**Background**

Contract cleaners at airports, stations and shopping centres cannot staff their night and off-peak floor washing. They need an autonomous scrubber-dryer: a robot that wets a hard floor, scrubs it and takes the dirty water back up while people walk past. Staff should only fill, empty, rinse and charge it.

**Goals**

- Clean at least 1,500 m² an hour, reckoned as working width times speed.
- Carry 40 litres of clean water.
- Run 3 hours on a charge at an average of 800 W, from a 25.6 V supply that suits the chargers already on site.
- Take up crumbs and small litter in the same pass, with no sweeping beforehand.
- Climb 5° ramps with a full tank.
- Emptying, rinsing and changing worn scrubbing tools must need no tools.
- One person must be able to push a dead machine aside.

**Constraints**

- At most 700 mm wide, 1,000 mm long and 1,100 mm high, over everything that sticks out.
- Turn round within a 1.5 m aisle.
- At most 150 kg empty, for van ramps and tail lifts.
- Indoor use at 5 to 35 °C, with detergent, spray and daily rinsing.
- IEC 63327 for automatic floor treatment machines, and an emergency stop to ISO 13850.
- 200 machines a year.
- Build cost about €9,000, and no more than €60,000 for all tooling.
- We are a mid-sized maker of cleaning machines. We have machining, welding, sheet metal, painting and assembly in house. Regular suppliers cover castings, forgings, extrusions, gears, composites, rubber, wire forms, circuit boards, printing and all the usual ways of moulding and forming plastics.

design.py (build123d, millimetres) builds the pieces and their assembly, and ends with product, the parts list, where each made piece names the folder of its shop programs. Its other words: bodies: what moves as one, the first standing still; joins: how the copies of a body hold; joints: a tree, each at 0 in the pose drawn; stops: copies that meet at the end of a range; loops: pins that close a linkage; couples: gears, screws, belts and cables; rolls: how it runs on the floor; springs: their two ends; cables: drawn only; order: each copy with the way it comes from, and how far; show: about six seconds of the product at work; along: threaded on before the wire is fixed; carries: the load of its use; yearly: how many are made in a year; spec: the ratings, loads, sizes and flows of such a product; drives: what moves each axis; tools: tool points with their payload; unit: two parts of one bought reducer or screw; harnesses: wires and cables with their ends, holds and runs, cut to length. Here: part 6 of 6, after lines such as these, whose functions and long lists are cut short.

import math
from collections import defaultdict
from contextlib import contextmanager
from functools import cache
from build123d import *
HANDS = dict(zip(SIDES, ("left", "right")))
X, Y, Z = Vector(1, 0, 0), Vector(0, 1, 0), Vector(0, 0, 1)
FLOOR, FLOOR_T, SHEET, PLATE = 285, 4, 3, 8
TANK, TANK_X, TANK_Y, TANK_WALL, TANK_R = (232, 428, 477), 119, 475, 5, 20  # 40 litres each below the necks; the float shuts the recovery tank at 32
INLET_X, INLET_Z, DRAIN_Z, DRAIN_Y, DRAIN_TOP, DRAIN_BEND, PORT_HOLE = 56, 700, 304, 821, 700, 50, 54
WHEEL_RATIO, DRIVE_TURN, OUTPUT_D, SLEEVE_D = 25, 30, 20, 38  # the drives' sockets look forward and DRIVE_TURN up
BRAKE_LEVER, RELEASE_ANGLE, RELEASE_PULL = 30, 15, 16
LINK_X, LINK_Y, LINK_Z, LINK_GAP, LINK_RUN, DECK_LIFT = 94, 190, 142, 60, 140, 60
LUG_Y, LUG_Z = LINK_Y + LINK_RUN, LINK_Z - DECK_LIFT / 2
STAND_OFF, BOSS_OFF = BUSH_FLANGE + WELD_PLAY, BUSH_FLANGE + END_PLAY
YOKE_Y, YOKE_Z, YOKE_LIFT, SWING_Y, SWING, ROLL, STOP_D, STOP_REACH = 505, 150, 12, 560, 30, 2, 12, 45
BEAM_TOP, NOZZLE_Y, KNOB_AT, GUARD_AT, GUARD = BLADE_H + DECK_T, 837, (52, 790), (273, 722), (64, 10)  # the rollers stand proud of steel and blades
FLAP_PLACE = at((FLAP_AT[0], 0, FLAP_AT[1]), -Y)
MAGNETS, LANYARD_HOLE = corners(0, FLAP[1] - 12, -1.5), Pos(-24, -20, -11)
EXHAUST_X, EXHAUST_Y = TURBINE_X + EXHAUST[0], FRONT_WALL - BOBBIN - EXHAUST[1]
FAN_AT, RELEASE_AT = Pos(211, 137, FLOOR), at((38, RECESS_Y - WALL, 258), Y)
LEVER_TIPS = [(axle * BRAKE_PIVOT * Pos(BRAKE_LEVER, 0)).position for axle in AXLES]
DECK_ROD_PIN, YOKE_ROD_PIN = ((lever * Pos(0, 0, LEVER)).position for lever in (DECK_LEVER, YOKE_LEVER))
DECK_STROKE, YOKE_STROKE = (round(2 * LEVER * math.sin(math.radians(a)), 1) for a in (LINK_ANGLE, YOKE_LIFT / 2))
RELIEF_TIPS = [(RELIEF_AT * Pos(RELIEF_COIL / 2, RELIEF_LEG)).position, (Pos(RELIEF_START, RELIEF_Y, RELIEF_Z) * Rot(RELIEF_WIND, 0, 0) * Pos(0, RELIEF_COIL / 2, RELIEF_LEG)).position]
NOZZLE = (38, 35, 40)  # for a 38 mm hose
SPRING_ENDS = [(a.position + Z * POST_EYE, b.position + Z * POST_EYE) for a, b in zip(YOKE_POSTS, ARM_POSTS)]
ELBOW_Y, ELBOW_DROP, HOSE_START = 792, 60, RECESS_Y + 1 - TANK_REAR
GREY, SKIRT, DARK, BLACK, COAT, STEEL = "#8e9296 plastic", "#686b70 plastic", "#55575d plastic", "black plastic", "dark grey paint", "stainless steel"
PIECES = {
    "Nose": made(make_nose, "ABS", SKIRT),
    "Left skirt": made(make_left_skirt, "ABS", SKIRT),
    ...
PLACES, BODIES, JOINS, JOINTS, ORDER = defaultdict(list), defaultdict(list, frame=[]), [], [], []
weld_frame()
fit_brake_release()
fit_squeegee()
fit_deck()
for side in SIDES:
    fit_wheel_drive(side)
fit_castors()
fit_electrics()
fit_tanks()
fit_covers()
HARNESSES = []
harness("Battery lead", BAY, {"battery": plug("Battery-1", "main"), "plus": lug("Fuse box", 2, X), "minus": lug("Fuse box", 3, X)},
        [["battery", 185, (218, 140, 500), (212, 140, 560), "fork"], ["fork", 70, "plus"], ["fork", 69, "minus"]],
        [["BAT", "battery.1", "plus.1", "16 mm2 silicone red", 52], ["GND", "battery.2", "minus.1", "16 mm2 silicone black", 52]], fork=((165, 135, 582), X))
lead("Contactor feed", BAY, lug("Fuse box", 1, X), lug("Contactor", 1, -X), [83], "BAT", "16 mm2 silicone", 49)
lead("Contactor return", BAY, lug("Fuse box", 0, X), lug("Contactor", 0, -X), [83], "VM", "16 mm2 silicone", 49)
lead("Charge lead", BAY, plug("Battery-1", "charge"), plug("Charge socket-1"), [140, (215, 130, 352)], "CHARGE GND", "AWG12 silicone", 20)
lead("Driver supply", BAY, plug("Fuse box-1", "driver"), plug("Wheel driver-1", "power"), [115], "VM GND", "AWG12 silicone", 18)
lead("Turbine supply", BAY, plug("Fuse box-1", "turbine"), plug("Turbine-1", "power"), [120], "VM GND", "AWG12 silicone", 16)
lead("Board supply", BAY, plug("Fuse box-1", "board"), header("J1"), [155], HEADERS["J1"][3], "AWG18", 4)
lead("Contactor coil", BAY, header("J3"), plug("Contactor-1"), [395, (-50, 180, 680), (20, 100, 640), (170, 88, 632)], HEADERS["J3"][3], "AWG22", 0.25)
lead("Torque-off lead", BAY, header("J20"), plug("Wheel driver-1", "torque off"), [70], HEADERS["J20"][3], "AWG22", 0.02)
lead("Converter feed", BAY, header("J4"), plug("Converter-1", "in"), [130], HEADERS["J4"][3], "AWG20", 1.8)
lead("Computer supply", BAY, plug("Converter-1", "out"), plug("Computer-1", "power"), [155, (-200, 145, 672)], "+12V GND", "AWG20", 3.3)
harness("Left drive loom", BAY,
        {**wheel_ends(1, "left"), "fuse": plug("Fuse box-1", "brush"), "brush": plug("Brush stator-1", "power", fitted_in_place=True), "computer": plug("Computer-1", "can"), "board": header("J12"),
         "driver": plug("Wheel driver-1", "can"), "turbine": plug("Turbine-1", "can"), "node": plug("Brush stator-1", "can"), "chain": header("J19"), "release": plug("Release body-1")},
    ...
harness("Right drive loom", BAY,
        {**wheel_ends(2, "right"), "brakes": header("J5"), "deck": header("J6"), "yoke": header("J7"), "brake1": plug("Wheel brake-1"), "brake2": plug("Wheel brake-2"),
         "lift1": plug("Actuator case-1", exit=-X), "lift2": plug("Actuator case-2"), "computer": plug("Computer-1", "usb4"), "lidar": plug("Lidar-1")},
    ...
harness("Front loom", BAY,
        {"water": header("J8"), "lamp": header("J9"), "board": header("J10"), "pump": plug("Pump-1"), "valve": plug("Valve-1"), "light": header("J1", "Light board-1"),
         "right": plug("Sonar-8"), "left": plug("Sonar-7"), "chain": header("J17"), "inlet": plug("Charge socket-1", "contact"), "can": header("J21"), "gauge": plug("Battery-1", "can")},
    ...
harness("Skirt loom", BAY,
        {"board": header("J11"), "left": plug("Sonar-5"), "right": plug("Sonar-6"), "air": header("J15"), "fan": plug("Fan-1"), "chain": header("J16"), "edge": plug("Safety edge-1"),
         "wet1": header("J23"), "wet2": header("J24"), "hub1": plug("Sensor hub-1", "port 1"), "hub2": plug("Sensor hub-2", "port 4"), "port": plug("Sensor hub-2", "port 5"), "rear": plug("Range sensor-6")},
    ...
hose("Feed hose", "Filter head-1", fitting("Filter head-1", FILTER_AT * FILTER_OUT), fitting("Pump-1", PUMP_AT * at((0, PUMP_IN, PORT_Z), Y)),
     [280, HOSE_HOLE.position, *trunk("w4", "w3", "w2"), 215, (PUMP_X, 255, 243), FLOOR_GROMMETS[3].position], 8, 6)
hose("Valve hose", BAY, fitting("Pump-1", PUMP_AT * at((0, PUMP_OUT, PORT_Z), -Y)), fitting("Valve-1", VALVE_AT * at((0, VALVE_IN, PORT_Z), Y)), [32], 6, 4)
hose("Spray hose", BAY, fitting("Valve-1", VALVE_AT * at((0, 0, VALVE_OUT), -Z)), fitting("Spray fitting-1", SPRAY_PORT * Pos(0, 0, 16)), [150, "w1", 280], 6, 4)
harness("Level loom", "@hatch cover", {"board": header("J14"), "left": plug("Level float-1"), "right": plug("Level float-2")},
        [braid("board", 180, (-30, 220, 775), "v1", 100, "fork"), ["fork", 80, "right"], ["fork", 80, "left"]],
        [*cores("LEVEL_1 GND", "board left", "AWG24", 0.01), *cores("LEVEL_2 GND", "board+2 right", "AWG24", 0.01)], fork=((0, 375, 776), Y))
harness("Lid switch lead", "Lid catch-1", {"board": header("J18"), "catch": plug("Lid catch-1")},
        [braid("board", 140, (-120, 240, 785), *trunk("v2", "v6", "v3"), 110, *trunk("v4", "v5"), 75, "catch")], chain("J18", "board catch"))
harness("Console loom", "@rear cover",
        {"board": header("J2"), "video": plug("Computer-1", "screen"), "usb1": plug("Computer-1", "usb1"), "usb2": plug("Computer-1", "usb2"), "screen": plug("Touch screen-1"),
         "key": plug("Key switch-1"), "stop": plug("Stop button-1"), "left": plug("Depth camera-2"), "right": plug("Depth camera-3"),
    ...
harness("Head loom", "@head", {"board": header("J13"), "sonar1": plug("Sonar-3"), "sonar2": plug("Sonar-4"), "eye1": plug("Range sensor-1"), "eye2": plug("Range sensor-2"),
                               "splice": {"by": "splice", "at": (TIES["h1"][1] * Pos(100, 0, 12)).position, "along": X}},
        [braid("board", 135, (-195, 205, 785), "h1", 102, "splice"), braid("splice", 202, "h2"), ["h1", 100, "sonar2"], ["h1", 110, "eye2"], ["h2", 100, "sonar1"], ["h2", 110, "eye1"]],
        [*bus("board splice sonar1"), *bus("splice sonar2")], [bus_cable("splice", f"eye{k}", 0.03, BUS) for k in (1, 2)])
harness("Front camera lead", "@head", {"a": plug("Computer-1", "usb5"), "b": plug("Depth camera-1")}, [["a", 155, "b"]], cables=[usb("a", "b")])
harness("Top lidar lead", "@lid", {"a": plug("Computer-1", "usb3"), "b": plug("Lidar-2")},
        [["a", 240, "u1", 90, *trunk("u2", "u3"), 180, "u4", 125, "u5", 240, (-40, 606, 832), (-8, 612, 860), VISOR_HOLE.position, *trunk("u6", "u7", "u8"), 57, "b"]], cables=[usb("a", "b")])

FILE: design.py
BOWDEN = [["brake release", (RELEASE_AT * Pos(0, 0, -38)).position, -Y], ["frame", (RELEASE_AT * Pos(0, 0, -55)).position, -Y], ["frame", [138, 615, 190], -Z], ["frame", [138, 603, 110], -Z],
          ["left brake lever", LEVER_TIPS[0] + X * 1.5, -X]]


if __name__ == "__main__":
    shapes = {name: PIECES[name][0]() for name in PLACES}
    assembly = Compound(children=[
        PLACES["Nose"][0] * shapes["Nose"],  # Nose-1
        PLACES["Left skirt"][0] * shapes["Left skirt"],  # Left skirt-1
        PLACES["Right skirt"][0] * shapes["Right skirt"],  # Right skirt-1
        PLACES["Front cover"][0] * shapes["Front cover"],  # Front cover-1
        PLACES["Left panel"][0] * shapes["Left panel"],  # Left panel-1
        PLACES["Right panel"][0] * shapes["Right panel"],  # Right panel-1
        PLACES["Head"][0] * shapes["Head"],  # Head-1
        PLACES["Lid"][0] * shapes["Lid"],  # Lid-1
        PLACES["Rear cover"][0] * shapes["Rear cover"],  # Rear cover-1
        PLACES["Visor"][0] * shapes["Visor"],  # Visor-1
        PLACES["Visor plate"][0] * shapes["Visor plate"],  # Visor plate-1
        PLACES["Strut"][0] * shapes["Strut"],  # Strut-1
        PLACES["Strut seat"][0] * shapes["Strut seat"],  # Strut seat-1
        PLACES["Grille"][0] * shapes["Grille"],  # Grille-1
        PLACES["Left pod"][0] * shapes["Left pod"],  # Left pod-1
        PLACES["Right pod"][0] * shapes["Right pod"],  # Right pod-1
        *[place * shapes["Pod bezel"] for place in PLACES["Pod bezel"]],  # Pod bezel
        PLACES["Light lens"][0] * shapes["Light lens"],  # Light lens-1
        PLACES["Light frame"][0] * shapes["Light frame"],  # Light frame-1
        PLACES["Light board"][0] * shapes["Light board"],  # Light board-1
        PLACES["Dock plate"][0] * shapes["Dock plate"],  # Dock plate-1
        PLACES["Charge flap"][0] * shapes["Charge flap"],  # Charge flap-1
        PLACES["Charge box"][0] * shapes["Charge box"],  # Charge box-1
        PLACES["Console desk"][0] * shapes["Console desk"],  # Console desk-1
        PLACES["Console foot"][0] * shapes["Console foot"],  # Console foot-1
        *[place * shapes["Console cheek"] for place in PLACES["Console cheek"]],  # Console cheek
        PLACES["Console plate"][0] * shapes["Console plate"],  # Console plate-1
        PLACES["Handle"][0] * shapes["Handle"],  # Handle-1
        PLACES["Left head bracket"][0] * shapes["Left head bracket"],  # Left head bracket-1
        PLACES["Right head bracket"][0] * shapes["Right head bracket"],  # Right head bracket-1
        *[place * shapes["Lid bow"] for place in PLACES["Lid bow"]],  # Lid bow
        PLACES["Floor"][0] * shapes["Floor"],  # Floor-1
        *[place * shapes["Drive cheek"] for place in PLACES["Drive cheek"]],  # Drive cheek
        *[place * shapes["Front cheek"] for place in PLACES["Front cheek"]],  # Front cheek
        *[place * shapes["Gusset"] for place in PLACES["Gusset"]],  # Gusset
        PLACES["Deck anchor"][0] * shapes["Deck anchor"],  # Deck anchor-1
        PLACES["Yoke anchor"][0] * shapes["Yoke anchor"],  # Yoke anchor-1
        PLACES["Castor beam"][0] * shapes["Castor beam"],  # Castor beam-1
        *[place * shapes["Nose tab"] for place in PLACES["Nose tab"]],  # Nose tab
        *[place * shapes["Battery runner"] for place in PLACES["Battery runner"]],  # Battery runner
        PLACES["Battery strap"][0] * shapes["Battery strap"],  # Battery strap-1
        PLACES["Strap keeper"][0] * shapes["Strap keeper"],  # Strap keeper-1
        PLACES["Front bulkhead"][0] * shapes["Front bulkhead"],  # Front bulkhead-1
        PLACES["Rear bulkhead"][0] * shapes["Rear bulkhead"],  # Rear bulkhead-1
        PLACES["Left rail"][0] * shapes["Left rail"],  # Left rail-1
        PLACES["Right rail"][0] * shapes["Right rail"],  # Right rail-1
        PLACES["Shelf"][0] * shapes["Shelf"],  # Shelf-1
        *[place * shapes["Shelf post"] for place in PLACES["Shelf post"]],  # Shelf post
        PLACES["Handle stay"][0] * shapes["Handle stay"],  # Handle stay-1
        *[place * shapes["Console rib"] for place in PLACES["Console rib"]],  # Console rib
        *[place * shapes["Tank runner"] for place in PLACES["Tank runner"]],  # Tank runner
        PLACES["Recovery tank"][0] * shapes["Recovery tank"],  # Recovery tank-1
        PLACES["Clean tank"][0] * shapes["Clean tank"],  # Clean tank-1
        PLACES["Inlet spigot"][0] * shapes["Inlet spigot"],  # Inlet spigot-1
        PLACES["Feed spigot"][0] * shapes["Feed spigot"],  # Feed spigot-1
        *[place * shapes["Drain spigot"] for place in PLACES["Drain spigot"]],  # Drain spigot
        PLACES["Air spigot"][0] * shapes["Air spigot"],  # Air spigot-1
        PLACES["Turbine gasket"][0] * shapes["Turbine gasket"],  # Turbine gasket-1
        *[place * shapes["Tank cover"] for place in PLACES["Tank cover"]],  # Tank cover
        *[place * shapes["Tank gasket"] for place in PLACES["Tank gasket"]],  # Tank gasket
        *[place * shapes["Basket"] for place in PLACES["Basket"]],  # Basket
        *[place * shapes["Hose clip"] for place in PLACES["Hose clip"]],  # Hose clip
        PLACES["IO board"][0] * shapes["IO board"],  # IO board-1
        *[place * shapes["Bearing housing"] for place in PLACES["Bearing housing"]],  # Bearing housing
        *[place * shapes["Wheel shaft"] for place in PLACES["Wheel shaft"]],  # Wheel shaft
        *[place * shapes["Spacer"] for place in PLACES["Spacer"]],  # Spacer
        *[place * shapes["Wheel hub"] for place in PLACES["Wheel hub"]],  # Wheel hub
        *[place * shapes["Hub cap"] for place in PLACES["Hub cap"]],  # Hub cap
        PLACES["Lever"][0] * shapes["Lever"],  # Lever-1
        *[place * shapes["Lift arm"] for place in PLACES["Lift arm"]],  # Lift arm
        *[place * shapes["Upper link"] for place in PLACES["Upper link"]],  # Upper link
        PLACES["Lift shaft"][0] * shapes["Lift shaft"],  # Lift shaft-1
        PLACES["Yoke shaft"][0] * shapes["Yoke shaft"],  # Yoke shaft-1
        PLACES["Hood"][0] * shapes["Hood"],  # Hood-1
        PLACES["Splash flap"][0] * shapes["Splash flap"],  # Splash flap-1
        PLACES["Splash strap"][0] * shapes["Splash strap"],  # Splash strap-1
        PLACES["Tray roof"][0] * shapes["Tray roof"],  # Tray roof-1
        PLACES["Tray ledge"][0] * shapes["Tray ledge"],  # Tray ledge-1
        PLACES["Debris tray"][0] * shapes["Debris tray"],  # Debris tray-1
        PLACES["Tray lip"][0] * shapes["Tray lip"],  # Tray lip-1
        PLACES["Tray pull"][0] * shapes["Tray pull"],  # Tray pull-1
        *[place * shapes["Deck lug"] for place in PLACES["Deck lug"]],  # Deck lug
        PLACES["Right end plate"][0] * shapes["Right end plate"],  # Right end plate-1
        PLACES["Left end plate"][0] * shapes["Left end plate"],  # Left end plate-1
        PLACES["Spray bar"][0] * shapes["Spray bar"],  # Spray bar-1
        PLACES["Brush door"][0] * shapes["Brush door"],  # Brush door-1
        PLACES["Idler stub"][0] * shapes["Idler stub"],  # Idler stub-1
        PLACES["Idler hub"][0] * shapes["Idler hub"],  # Idler hub-1
        PLACES["Spindle spacer"][0] * shapes["Spindle spacer"],  # Spindle spacer-1
        PLACES["Spindle housing"][0] * shapes["Spindle housing"],  # Spindle housing-1
        PLACES["Spindle"][0] * shapes["Spindle"],  # Spindle-1
        PLACES["Belt cover"][0] * shapes["Belt cover"],  # Belt cover-1
        *[place * shapes["Gauge roller"] for place in PLACES["Gauge roller"]],  # Gauge roller
        PLACES["Tail roller"][0] * shapes["Tail roller"],  # Tail roller-1
        *[place * shapes["Guard roller"] for place in PLACES["Guard roller"]],  # Guard roller
        PLACES["Tongue"][0] * shapes["Tongue"],  # Tongue-1
        *[place * shapes["Kingpin"] for place in PLACES["Kingpin"]],  # Kingpin
        PLACES["Beam carrier"][0] * shapes["Beam carrier"],  # Beam carrier-1
        *[place * shapes["Swing boss"] for place in PLACES["Swing boss"]],  # Swing boss
        PLACES["Swing arm"][0] * shapes["Swing arm"],  # Swing arm-1
        PLACES["Relief lug"][0] * shapes["Relief lug"],  # Relief lug-1
        PLACES["Relief lever"][0] * shapes["Relief lever"],  # Relief lever-1
        PLACES["Relief spring"][0] * shapes["Relief spring"],  # Relief spring-1
        PLACES["Squeegee plate"][0] * shapes["Squeegee plate"],  # Squeegee plate-1
        PLACES["Front rib"][0] * shapes["Front rib"],  # Front rib-1
        PLACES["Rear rib"][0] * shapes["Rear rib"],  # Rear rib-1
        PLACES["Front strap"][0] * shapes["Front strap"],  # Front strap-1
        PLACES["Rear strap"][0] * shapes["Rear strap"],  # Rear strap-1
        PLACES["Front blade"][0] * shapes["Front blade"],  # Front blade-1
        PLACES["Rear blade"][0] * shapes["Rear blade"],  # Rear blade-1
        PLACES["Nozzle"][0] * shapes["Nozzle"],  # Nozzle-1
        *[place * shapes["Centring spring"] for place in PLACES["Centring spring"]],  # Centring spring
        *[place * shapes["Gearbox case"] for place in PLACES["Gearbox case"]],  # Gearbox case
        *[place * shapes["Gearbox output"] for place in PLACES["Gearbox output"]],  # Gearbox output
        *[place * shapes["Wheel stator"] for place in PLACES["Wheel stator"]],  # Wheel stator
        *[place * shapes["Wheel rotor"] for place in PLACES["Wheel rotor"]],  # Wheel rotor
        *[place * shapes["Wheel brake"] for place in PLACES["Wheel brake"]],  # Wheel brake
        *[place * shapes["Brake lever"] for place in PLACES["Brake lever"]],  # Brake lever
        PLACES["Release body"][0] * shapes["Release body"],  # Release body-1
        PLACES["Release knob"][0] * shapes["Release knob"],  # Release knob-1
        *[place * shapes["Wheel encoder"] for place in PLACES["Wheel encoder"]],  # Wheel encoder
        *[place * shapes["Tyre"] for place in PLACES["Tyre"]],  # Tyre
        *[place * shapes["Shaft seal"] for place in PLACES["Shaft seal"]],  # Shaft seal
        *[place * shapes["Brush seal"] for place in PLACES["Brush seal"]],  # Brush seal
        *[place * shapes["Wheel key"] for place in PLACES["Wheel key"]],  # Wheel key
        *[place * shapes["End washer"] for place in PLACES["End washer"]],  # End washer
        *[place * shapes["End screw"] for place in PLACES["End screw"]],  # End screw
        *[place * shapes["Castor plate"] for place in PLACES["Castor plate"]],  # Castor plate
        *[place * shapes["Castor fork"] for place in PLACES["Castor fork"]],  # Castor fork
        *[place * shapes["Castor wheel"] for place in PLACES["Castor wheel"]],  # Castor wheel
        *[place * shapes["Trailer stem"] for place in PLACES["Trailer stem"]],  # Trailer stem
        *[place * shapes["Trailer fork"] for place in PLACES["Trailer fork"]],  # Trailer fork
        *[place * shapes["Trailer wheel"] for place in PLACES["Trailer wheel"]],  # Trailer wheel
        *[place * shapes["Actuator case"] for place in PLACES["Actuator case"]],  # Actuator case
        *[place * shapes["Actuator rod"] for place in PLACES["Actuator rod"]],  # Actuator rod
        PLACES["Brush stator"][0] * shapes["Brush stator"],  # Brush stator-1
        PLACES["Brush rotor"][0] * shapes["Brush rotor"],  # Brush rotor-1
        PLACES["Motor pulley"][0] * shapes["Motor pulley"],  # Motor pulley-1
        PLACES["Brush pulley"][0] * shapes["Brush pulley"],  # Brush pulley-1
        PLACES["Belt"][0] * shapes["Belt"],  # Belt-1
        PLACES["Brush roller"][0] * shapes["Brush roller"],  # Brush roller-1
        PLACES["Strip brush"][0] * shapes["Strip brush"],  # Strip brush-1
        PLACES["Safety edge"][0] * shapes["Safety edge"],  # Safety edge-1
        *[place * shapes["Sonar"] for place in PLACES["Sonar"]],  # Sonar
        *[place * shapes["Range sensor"] for place in PLACES["Range sensor"]],  # Range sensor
        *[place * shapes["Depth camera"] for place in PLACES["Depth camera"]],  # Depth camera
        *[place * shapes["Camera glass"] for place in PLACES["Camera glass"]],  # Camera glass
        *[place * shapes["Lidar"] for place in PLACES["Lidar"]],  # Lidar
        PLACES["Battery"][0] * shapes["Battery"],  # Battery-1
        PLACES["Computer"][0] * shapes["Computer"],  # Computer-1
        PLACES["Wheel driver"][0] * shapes["Wheel driver"],  # Wheel driver-1
        PLACES["Converter"][0] * shapes["Converter"],  # Converter-1
        *[place * shapes["Sensor hub"] for place in PLACES["Sensor hub"]],  # Sensor hub
        PLACES["Fuse box"][0] * shapes["Fuse box"],  # Fuse box-1
        PLACES["Contactor"][0] * shapes["Contactor"],  # Contactor-1
        PLACES["Turbine"][0] * shapes["Turbine"],  # Turbine-1
        PLACES["Fan"][0] * shapes["Fan"],  # Fan-1
        PLACES["Foam sleeve"][0] * shapes["Foam sleeve"],  # Foam sleeve-1

        PLACES["Seam seal"][0] * shapes["Seam seal"],  # Seam seal-1
        *[place * shapes["Terminal boot"] for place in PLACES["Terminal boot"]],  # Terminal boot
        *[place * shapes["Rubber mount"] for place in PLACES["Rubber mount"]],  # Rubber mount
        PLACES["Exhaust hose"][0] * shapes["Exhaust hose"],  # Exhaust hose-1
        PLACES["Float cage"][0] * shapes["Float cage"],  # Float cage-1
        PLACES["Float ball"][0] * shapes["Float ball"],  # Float ball-1
        *[place * shapes["Level float"] for place in PLACES["Level float"]],  # Level float
        *[place * shapes["Level bung"] for place in PLACES["Level bung"]],  # Level bung
        PLACES["Filter head"][0] * shapes["Filter head"],  # Filter head-1
        PLACES["Filter bowl"][0] * shapes["Filter bowl"],  # Filter bowl-1
        PLACES["Filter tap"][0] * shapes["Filter tap"],  # Filter tap-1
        PLACES["Drain tap body"][0] * shapes["Drain tap body"],  # Drain tap body-1
        PLACES["Drain tap ball"][0] * shapes["Drain tap ball"],  # Drain tap ball-1
        *[place * shapes["Drain hose"] for place in PLACES["Drain hose"]],  # Drain hose
        PLACES["Drain plug"][0] * shapes["Drain plug"],  # Drain plug-1
        PLACES["Inlet elbow"][0] * shapes["Inlet elbow"],  # Inlet elbow-1
        PLACES["Nozzle cuff"][0] * shapes["Nozzle cuff"],  # Nozzle cuff-1
        PLACES["Spout"][0] * shapes["Spout"],  # Spout-1
        PLACES["Air hose clamp"][0] * shapes["Air hose clamp"],  # Air hose clamp-1
        *[place * shapes["Large hose clamp"] for place in PLACES["Large hose clamp"]],  # Large hose clamp
        PLACES["Pump"][0] * shapes["Pump"],  # Pump-1
        PLACES["Valve"][0] * shapes["Valve"],  # Valve-1
        PLACES["Spray fitting"][0] * shapes["Spray fitting"],  # Spray fitting-1
        PLACES["Spray nut"][0] * shapes["Spray nut"],  # Spray nut-1
        PLACES["Touch screen"][0] * shapes["Touch screen"],  # Touch screen-1
        PLACES["Stop button"][0] * shapes["Stop button"],  # Stop button-1
        PLACES["Key switch"][0] * shapes["Key switch"],  # Key switch-1
        *[place * shapes["Lock ring"] for place in PLACES["Lock ring"]],  # Lock ring
        PLACES["Charge socket"][0] * shapes["Charge socket"],  # Charge socket-1
        PLACES["Socket nut"][0] * shapes["Socket nut"],  # Socket nut-1
        PLACES["Lid catch"][0] * shapes["Lid catch"],  # Lid catch-1
        PLACES["Lid strike"][0] * shapes["Lid strike"],  # Lid strike-1
        *[place * shapes["Grip"] for place in PLACES["Grip"]],  # Grip
        *[place * shapes["Hinge base"] for place in PLACES["Hinge base"]],  # Hinge base
        *[place * shapes["Hinge leaf"] for place in PLACES["Hinge leaf"]],  # Hinge leaf
        *[place * shapes["Bush"] for place in PLACES["Bush"]],  # Bush
        *[place * shapes["Kingpin bush"] for place in PLACES["Kingpin bush"]],  # Kingpin bush
        *[place * shapes["Pivot screw"] for place in PLACES["Pivot screw"]],  # Pivot screw
        *[place * shapes["Roller screw"] for place in PLACES["Roller screw"]],  # Roller screw
        *[place * shapes["Clevis pin"] for place in PLACES["Clevis pin"]],  # Clevis pin
        *[place * shapes["Spring post"] for place in PLACES["Spring post"]],  # Spring post
        *[place * shapes["Hand knob"] for place in PLACES["Hand knob"]],  # Hand knob
        *[place * shapes["Thumb screw"] for place in PLACES["Thumb screw"]],  # Thumb screw
        *[place * shapes["Standoff"] for place in PLACES["Standoff"]],  # Standoff
        *[place * shapes["Floor grommet"] for place in PLACES["Floor grommet"]],  # Floor grommet
        *[place * shapes["Shelf grommet"] for place in PLACES["Shelf grommet"]],  # Shelf grommet
        PLACES["Visor grommet"][0] * shapes["Visor grommet"],  # Visor grommet-1
        *[place * shapes["Pad"] for place in PLACES["Pad"]],  # Pad
        *[place * shapes["Cushion"] for place in PLACES["Cushion"]],  # Cushion
        *[place * shapes["Tie mount"] for place in PLACES["Tie mount"]],  # Tie mount
        *[place * shapes["Magnet"] for place in PLACES["Magnet"]],  # Magnet
        *[place * shapes["Wheel bearing inner"] for place in PLACES["Wheel bearing inner"]],  # Wheel bearing inner
        *[place * shapes["Wheel bearing outer"] for place in PLACES["Wheel bearing outer"]],  # Wheel bearing outer
        *[place * shapes["Brush bearing inner"] for place in PLACES["Brush bearing inner"]],  # Brush bearing inner
        *[place * shapes["Brush bearing outer"] for place in PLACES["Brush bearing outer"]],  # Brush bearing outer
        *[place * shapes["E-clip"] for place in PLACES["E-clip"]],  # E-clip
        *[place * shapes["Stop pin"] for place in PLACES["Stop pin"]],  # Stop pin
        PLACES["Set screw M4"][0] * shapes["Set screw M4"],  # Set screw M4-1
        PLACES["Set screw M5"][0] * shapes["Set screw M5"],  # Set screw M5-1
        *[place * shapes["Set screw M6"] for place in PLACES["Set screw M6"]],  # Set screw M6
        *[place * shapes["Lock nut M4"] for place in PLACES["Lock nut M4"]],  # Lock nut M4
        *[place * shapes["Lock nut M5"] for place in PLACES["Lock nut M5"]],  # Lock nut M5
        *[place * shapes["Lock nut M6"] for place in PLACES["Lock nut M6"]],  # Lock nut M6
        *[place * shapes["Clinch nut M4"] for place in PLACES["Clinch nut M4"]],  # Clinch nut M4
        *[place * shapes["Clinch nut M5"] for place in PLACES["Clinch nut M5"]],  # Clinch nut M5
        *[place * shapes["Clinch nut M6"] for place in PLACES["Clinch nut M6"]],  # Clinch nut M6
        *[place * shapes["Stud M4x18"] for place in PLACES["Stud M4x18"]],  # Stud M4x18
        *[place * shapes["Stud M5x8"] for place in PLACES["Stud M5x8"]],  # Stud M5x8
        *[place * shapes["Stud M5x15"] for place in PLACES["Stud M5x15"]],  # Stud M5x15
        *[place * shapes["Stud M6x15"] for place in PLACES["Stud M6x15"]],  # Stud M6x15
        *[place * shapes["Steel weld nut"] for place in PLACES["Steel weld nut"]],  # Steel weld nut
        *[place * shapes["Stainless weld nut"] for place in PLACES["Stainless weld nut"]],  # Stainless weld nut
        *[place * shapes["Jam nut M8"] for place in PLACES["Jam nut M8"]],  # Jam nut M8
        *[place * shapes["Nut M6"] for place in PLACES["Nut M6"]],  # Nut M6
        *[place * shapes["Button screw M3x6"] for place in PLACES["Button screw M3x6"]],  # Button screw M3x6
        *[place * shapes["Button screw M3x12"] for place in PLACES["Button screw M3x12"]],  # Button screw M3x12
        *[place * shapes["Button screw M3x20"] for place in PLACES["Button screw M3x20"]],  # Button screw M3x20
        *[place * shapes["Button screw M4x6"] for place in PLACES["Button screw M4x6"]],  # Button screw M4x6
        *[place * shapes["Button screw M4x8"] for place in PLACES["Button screw M4x8"]],  # Button screw M4x8
        *[place * shapes["Button screw M4x10"] for place in PLACES["Button screw M4x10"]],  # Button screw M4x10
        *[place * shapes["Button screw M4x12"] for place in PLACES["Button screw M4x12"]],  # Button screw M4x12
        *[place * shapes["Button screw M4x16"] for place in PLACES["Button screw M4x16"]],  # Button screw M4x16
        *[place * shapes["Button screw M4x30"] for place in PLACES["Button screw M4x30"]],  # Button screw M4x30
        *[place * shapes["Button screw M5x8"] for place in PLACES["Button screw M5x8"]],  # Button screw M5x8
        *[place * shapes["Button screw M5x10"] for place in PLACES["Button screw M5x10"]],  # Button screw M5x10
        *[place * shapes["Button screw M5x12"] for place in PLACES["Button screw M5x12"]],  # Button screw M5x12
        *[place * shapes["Button screw M6x12"] for place in PLACES["Button screw M6x12"]],  # Button screw M6x12
        *[place * shapes["Button screw M6x16"] for place in PLACES["Button screw M6x16"]],  # Button screw M6x16
        *[place * shapes["Button screw M8x25"] for place in PLACES["Button screw M8x25"]],  # Button screw M8x25
        *[place * shapes["Cap screw M5x16"] for place in PLACES["Cap screw M5x16"]],  # Cap screw M5x16
        *[place * shapes["Cap screw M8x20"] for place in PLACES["Cap screw M8x20"]],  # Cap screw M8x20
        *[place * shapes["Tapping screw 2.5x8"] for place in PLACES["Tapping screw 2.5x8"]],  # Tapping screw 2.5x8
        *[place * shapes["Tapping screw 2.9x8"] for place in PLACES["Tapping screw 2.9x8"]],  # Tapping screw 2.9x8
        *[place * shapes["Tapping screw 3.5x9.5"] for place in PLACES["Tapping screw 3.5x9.5"]],  # Tapping screw 3.5x9.5
        *[place * shapes["Tapping screw 3.5x13"] for place in PLACES["Tapping screw 3.5x13"]],  # Tapping screw 3.5x13
    ])

product = {
    "name": "Autonomous floor scrubber-dryer",
    "yearly": 200,
    "pieces": {name: words if "bought" in words else {"folder": name.lower().replace(" ", "_"), **words} for name, (_, words) in PIECES.items() if name in PLACES},
    "bodies": BODIES,
    "joins": JOINS,
    "joints": JOINTS,
    "stops": [{"joint": "lid", "at": 0, "between": ["Visor plate-1", "Head-1"]}, {"joint": "lid", "at": 90, "between": ["Hinge leaf-1", "Hinge base-1"]},
              {"joint": "squeegee swing", "at": -SWING, "between": ["Swing arm-1", "Stop pin-1"]}, {"joint": "squeegee swing", "at": SWING, "between": ["Swing arm-1", "Stop pin-2"]},
              {"joint": "squeegee roll", "at": ROLL, "between": ["Swing arm-1", "Stop pin-4"]}, {"joint": "squeegee roll", "at": -ROLL, "between": ["Swing arm-1", "Stop pin-5"]},
              {"joint": "squeegee relief", "at": 0, "between": ["Relief lever-1", "Yoke shaft-1"]}],
    # Each rod's pin lies in a slot of its lever. Weight keeps it at the slot's front end, as here; on the floor, deck and squeegee are free to ride up
    "loops": [{"between": ["deck rod", "lift arm"], "at": DECK_ROD_PIN, "axis": X}, {"between": ["squeegee rod", "relief lever"], "at": YOKE_ROD_PIN, "axis": X},
              *({"between": [f"{hand} link", "deck"], "at": [s * (LINK_X + 1.5 * PLATE + STAND_OFF), LUG_Y, LUG_Z + LINK_GAP], "axis": X} for s, hand in HANDS.items())],
    "couples": [*({"follows": f"{hand} rotor", "drive": f"{hand} wheel", "ratio": WHEEL_RATIO, "between": [f"Wheel rotor-{k}", f"Gearbox output-{k}"], "unit": True} for k, hand in enumerate(HANDS.values(), 1)),
                {"follows": "brush rotor", "drive": "brush", "between": ["Motor pulley-1", "Brush pulley-1"], "belt": "Belt-1"},
                *({"follows": f"{hand} brake lever", "drive": "brake release", "ratio": -RELEASE_ANGLE / RELEASE_PULL, "cable": True} for hand in HANDS.values())],
    "springs": [*({"copy": f"Centring spring-{k}", "from": ["yoke", a], "to": ["swing arm", b]} for k, (a, b) in enumerate(SPRING_ENDS, 1)),
                {"copy": "Relief spring-1", "from": ["yoke", RELIEF_TIPS[0]], "to": ["relief lever", RELIEF_TIPS[1]]}],
    # Wheels: 0.64 N m x 25 x 0.9 at 120 rpm, 1.07 m/s. Brush: 1.27 N m x 34 / 14 at 900 rpm. The lifts' brake is their self-locking screw
    "drives": [*({"joint": f"{hand} wheel", "by": [f"Wheel stator-{k}", f"Wheel rotor-{k}"], "rated": 14, "peak": 30, "speed": 720, "brake": True} for k, hand in enumerate(HANDS.values(), 1)),
               {"joint": "brush", "by": ["Brush stator-1", "Brush rotor-1"], "rated": 3, "peak": 6, "speed": 5400},
               {"joint": "squeegee lift", "by": ["Actuator case-1", "Actuator rod-1"], "rated": 500, "peak": 750, "speed": 7, "brake": True},
               {"joint": "deck lift", "by": ["Actuator case-2", "Actuator rod-2"], "rated": 500, "peak": 750, "speed": 7, "brake": True}],
    "rolls": {"along": -Y, "wheels": [["left wheel", "Tyre-1"], ["right wheel", "Tyre-2"], ["left castor wheel", "Castor wheel-1"], ["right castor wheel", "Castor wheel-2"]]},
    # Rails. BAT, 25.6 V from the battery's 70 A fuse (31 A on average, 52 A at most), feeds the fuse box and the contactor.
    # VM, behind the contactor: wheel driver 25 A (motors and encoders, drive looms), brush motor 20 A (14 A at work, left drive loom), turbine 20 A, IO board 5 A (actuators, pump, valve, brakes).
    # KEY, 5 A through the key switch: the light, the fan, the converter (12 V 6 A for the computer, whose USB feeds lidars, cameras and screen), and 5 V 1 A for the sonars,
    # range sensors and Hall sensors; the two hubs under the floor lie behind a resettable fuse of their own.
    # Stop chain: stop button, safety edge, charge socket, lid catch and brake release lie in series with the coils of the contactor and of the IO board's stop relay.
    # That relay and the stop button's second contact feed the brakes and the wheel driver's torque-off input: every trip brakes without the controller, whatever the motors hold VM at.
    # A diode returns their energy to the battery. To back off from a pressed edge, a second relay bridges the edge alone for about 10 s, while the edge still bars forward drive.
    # The controller switches the precharge (33 ohms and a resettable fuse) on for 1 s at most before it closes the contactor,
    # and reads VM whenever the chain opens, to find a welded contact. The battery reports its charge by CAN (front loom). The CAN bus has 120 ohms on the IO board and in the brush motor.
    # The fan draws about 14 L/s in at the grille's louvres and the lid's edges, past the turbine's motor and the electronics, and out through the floor: 165 W warm it by 10 K.
    # The bought suction hose, ribbed, of 38 mm bore, stretches as the squeegee lifts and swings. Then the brake release's Bowden cable, whose sheath ends on the left lever
    # and whose wire goes on to the right one, and the charge flap's lanyard, which draws out of its hole up to a knot
    "cables": [{"d": 45, "finish": "black rubber", "through": [["squeegee", [0, NOZZLE_Y, BEAM_TOP + NOZZLE[2]], Z], ["frame", [INLET_X, ELBOW_Y, INLET_Z - ELBOW_DROP], Z]]},
               {"d": 5, "finish": "black rubber", "through": BOWDEN}, {"d": 1.5, "finish": STEEL, "through": [*BOWDEN, ["right brake lever", LEVER_TIPS[1], -X]]},
               {"d": 1.2, "finish": "black rubber", "through": [["frame", (FLAP_PLACE * Pos(0, -4, -4)).position, -Z], ["frame", (FLAP_PLACE * LANYARD_HOLE).position, Y],
                                                               ["frame", (FLAP_PLACE * LANYARD_HOLE * Pos(-70, -22, -16)).position, -X]]}],
    "harnesses": HARNESSES,
    "order": ORDER,
    # The brush turns against the wheels, so that its bristles sweep forward into the tray.
    "show": [{"move": {"deck lift": DECK_STROKE, "squeegee lift": YOKE_STROKE, "squeegee relief": 0, "lid": 80}, "seconds": 1.2},
             {"move": {"deck lift": 0, "squeegee lift": 0, "squeegee relief": 0, "lid": 0}, "seconds": 1.2},
             {"light": True, "seconds": 0.3},
             {"move": {"roll": 400, "brush": -1440, "squeegee swing": 20}, "seconds": 1.6, "steady": True},
             {"move": {"roll": 800, "brush": -2880, "squeegee swing": -20}, "seconds": 1.6, "steady": True},
             {"move": {"roll": 950, "brush": -3600, "squeegee swing": 0}, "seconds": 0.8}],
    "tools": [{"on": "Clean tank-1", "at": [-TANK_X, TANK_Y, FLOOR + TANK[2] / 2], "payload_kg": 40}],  # the water
    "carries": [{"on": ["Clean tank-1"], "newtons": 400}],
    "spec": {"size": [610, 862, 980], "grams": 130000, "volts": 25.6, "watts": 800, "run_hours": 3,
             "flows": [{"of": "air", "in": [INLET_X, ELBOW_Y, INLET_Z - ELBOW_DROP + 5], "out": [EXHAUST_X, EXHAUST_Y, FLOOR], "bore": 25}]},
}
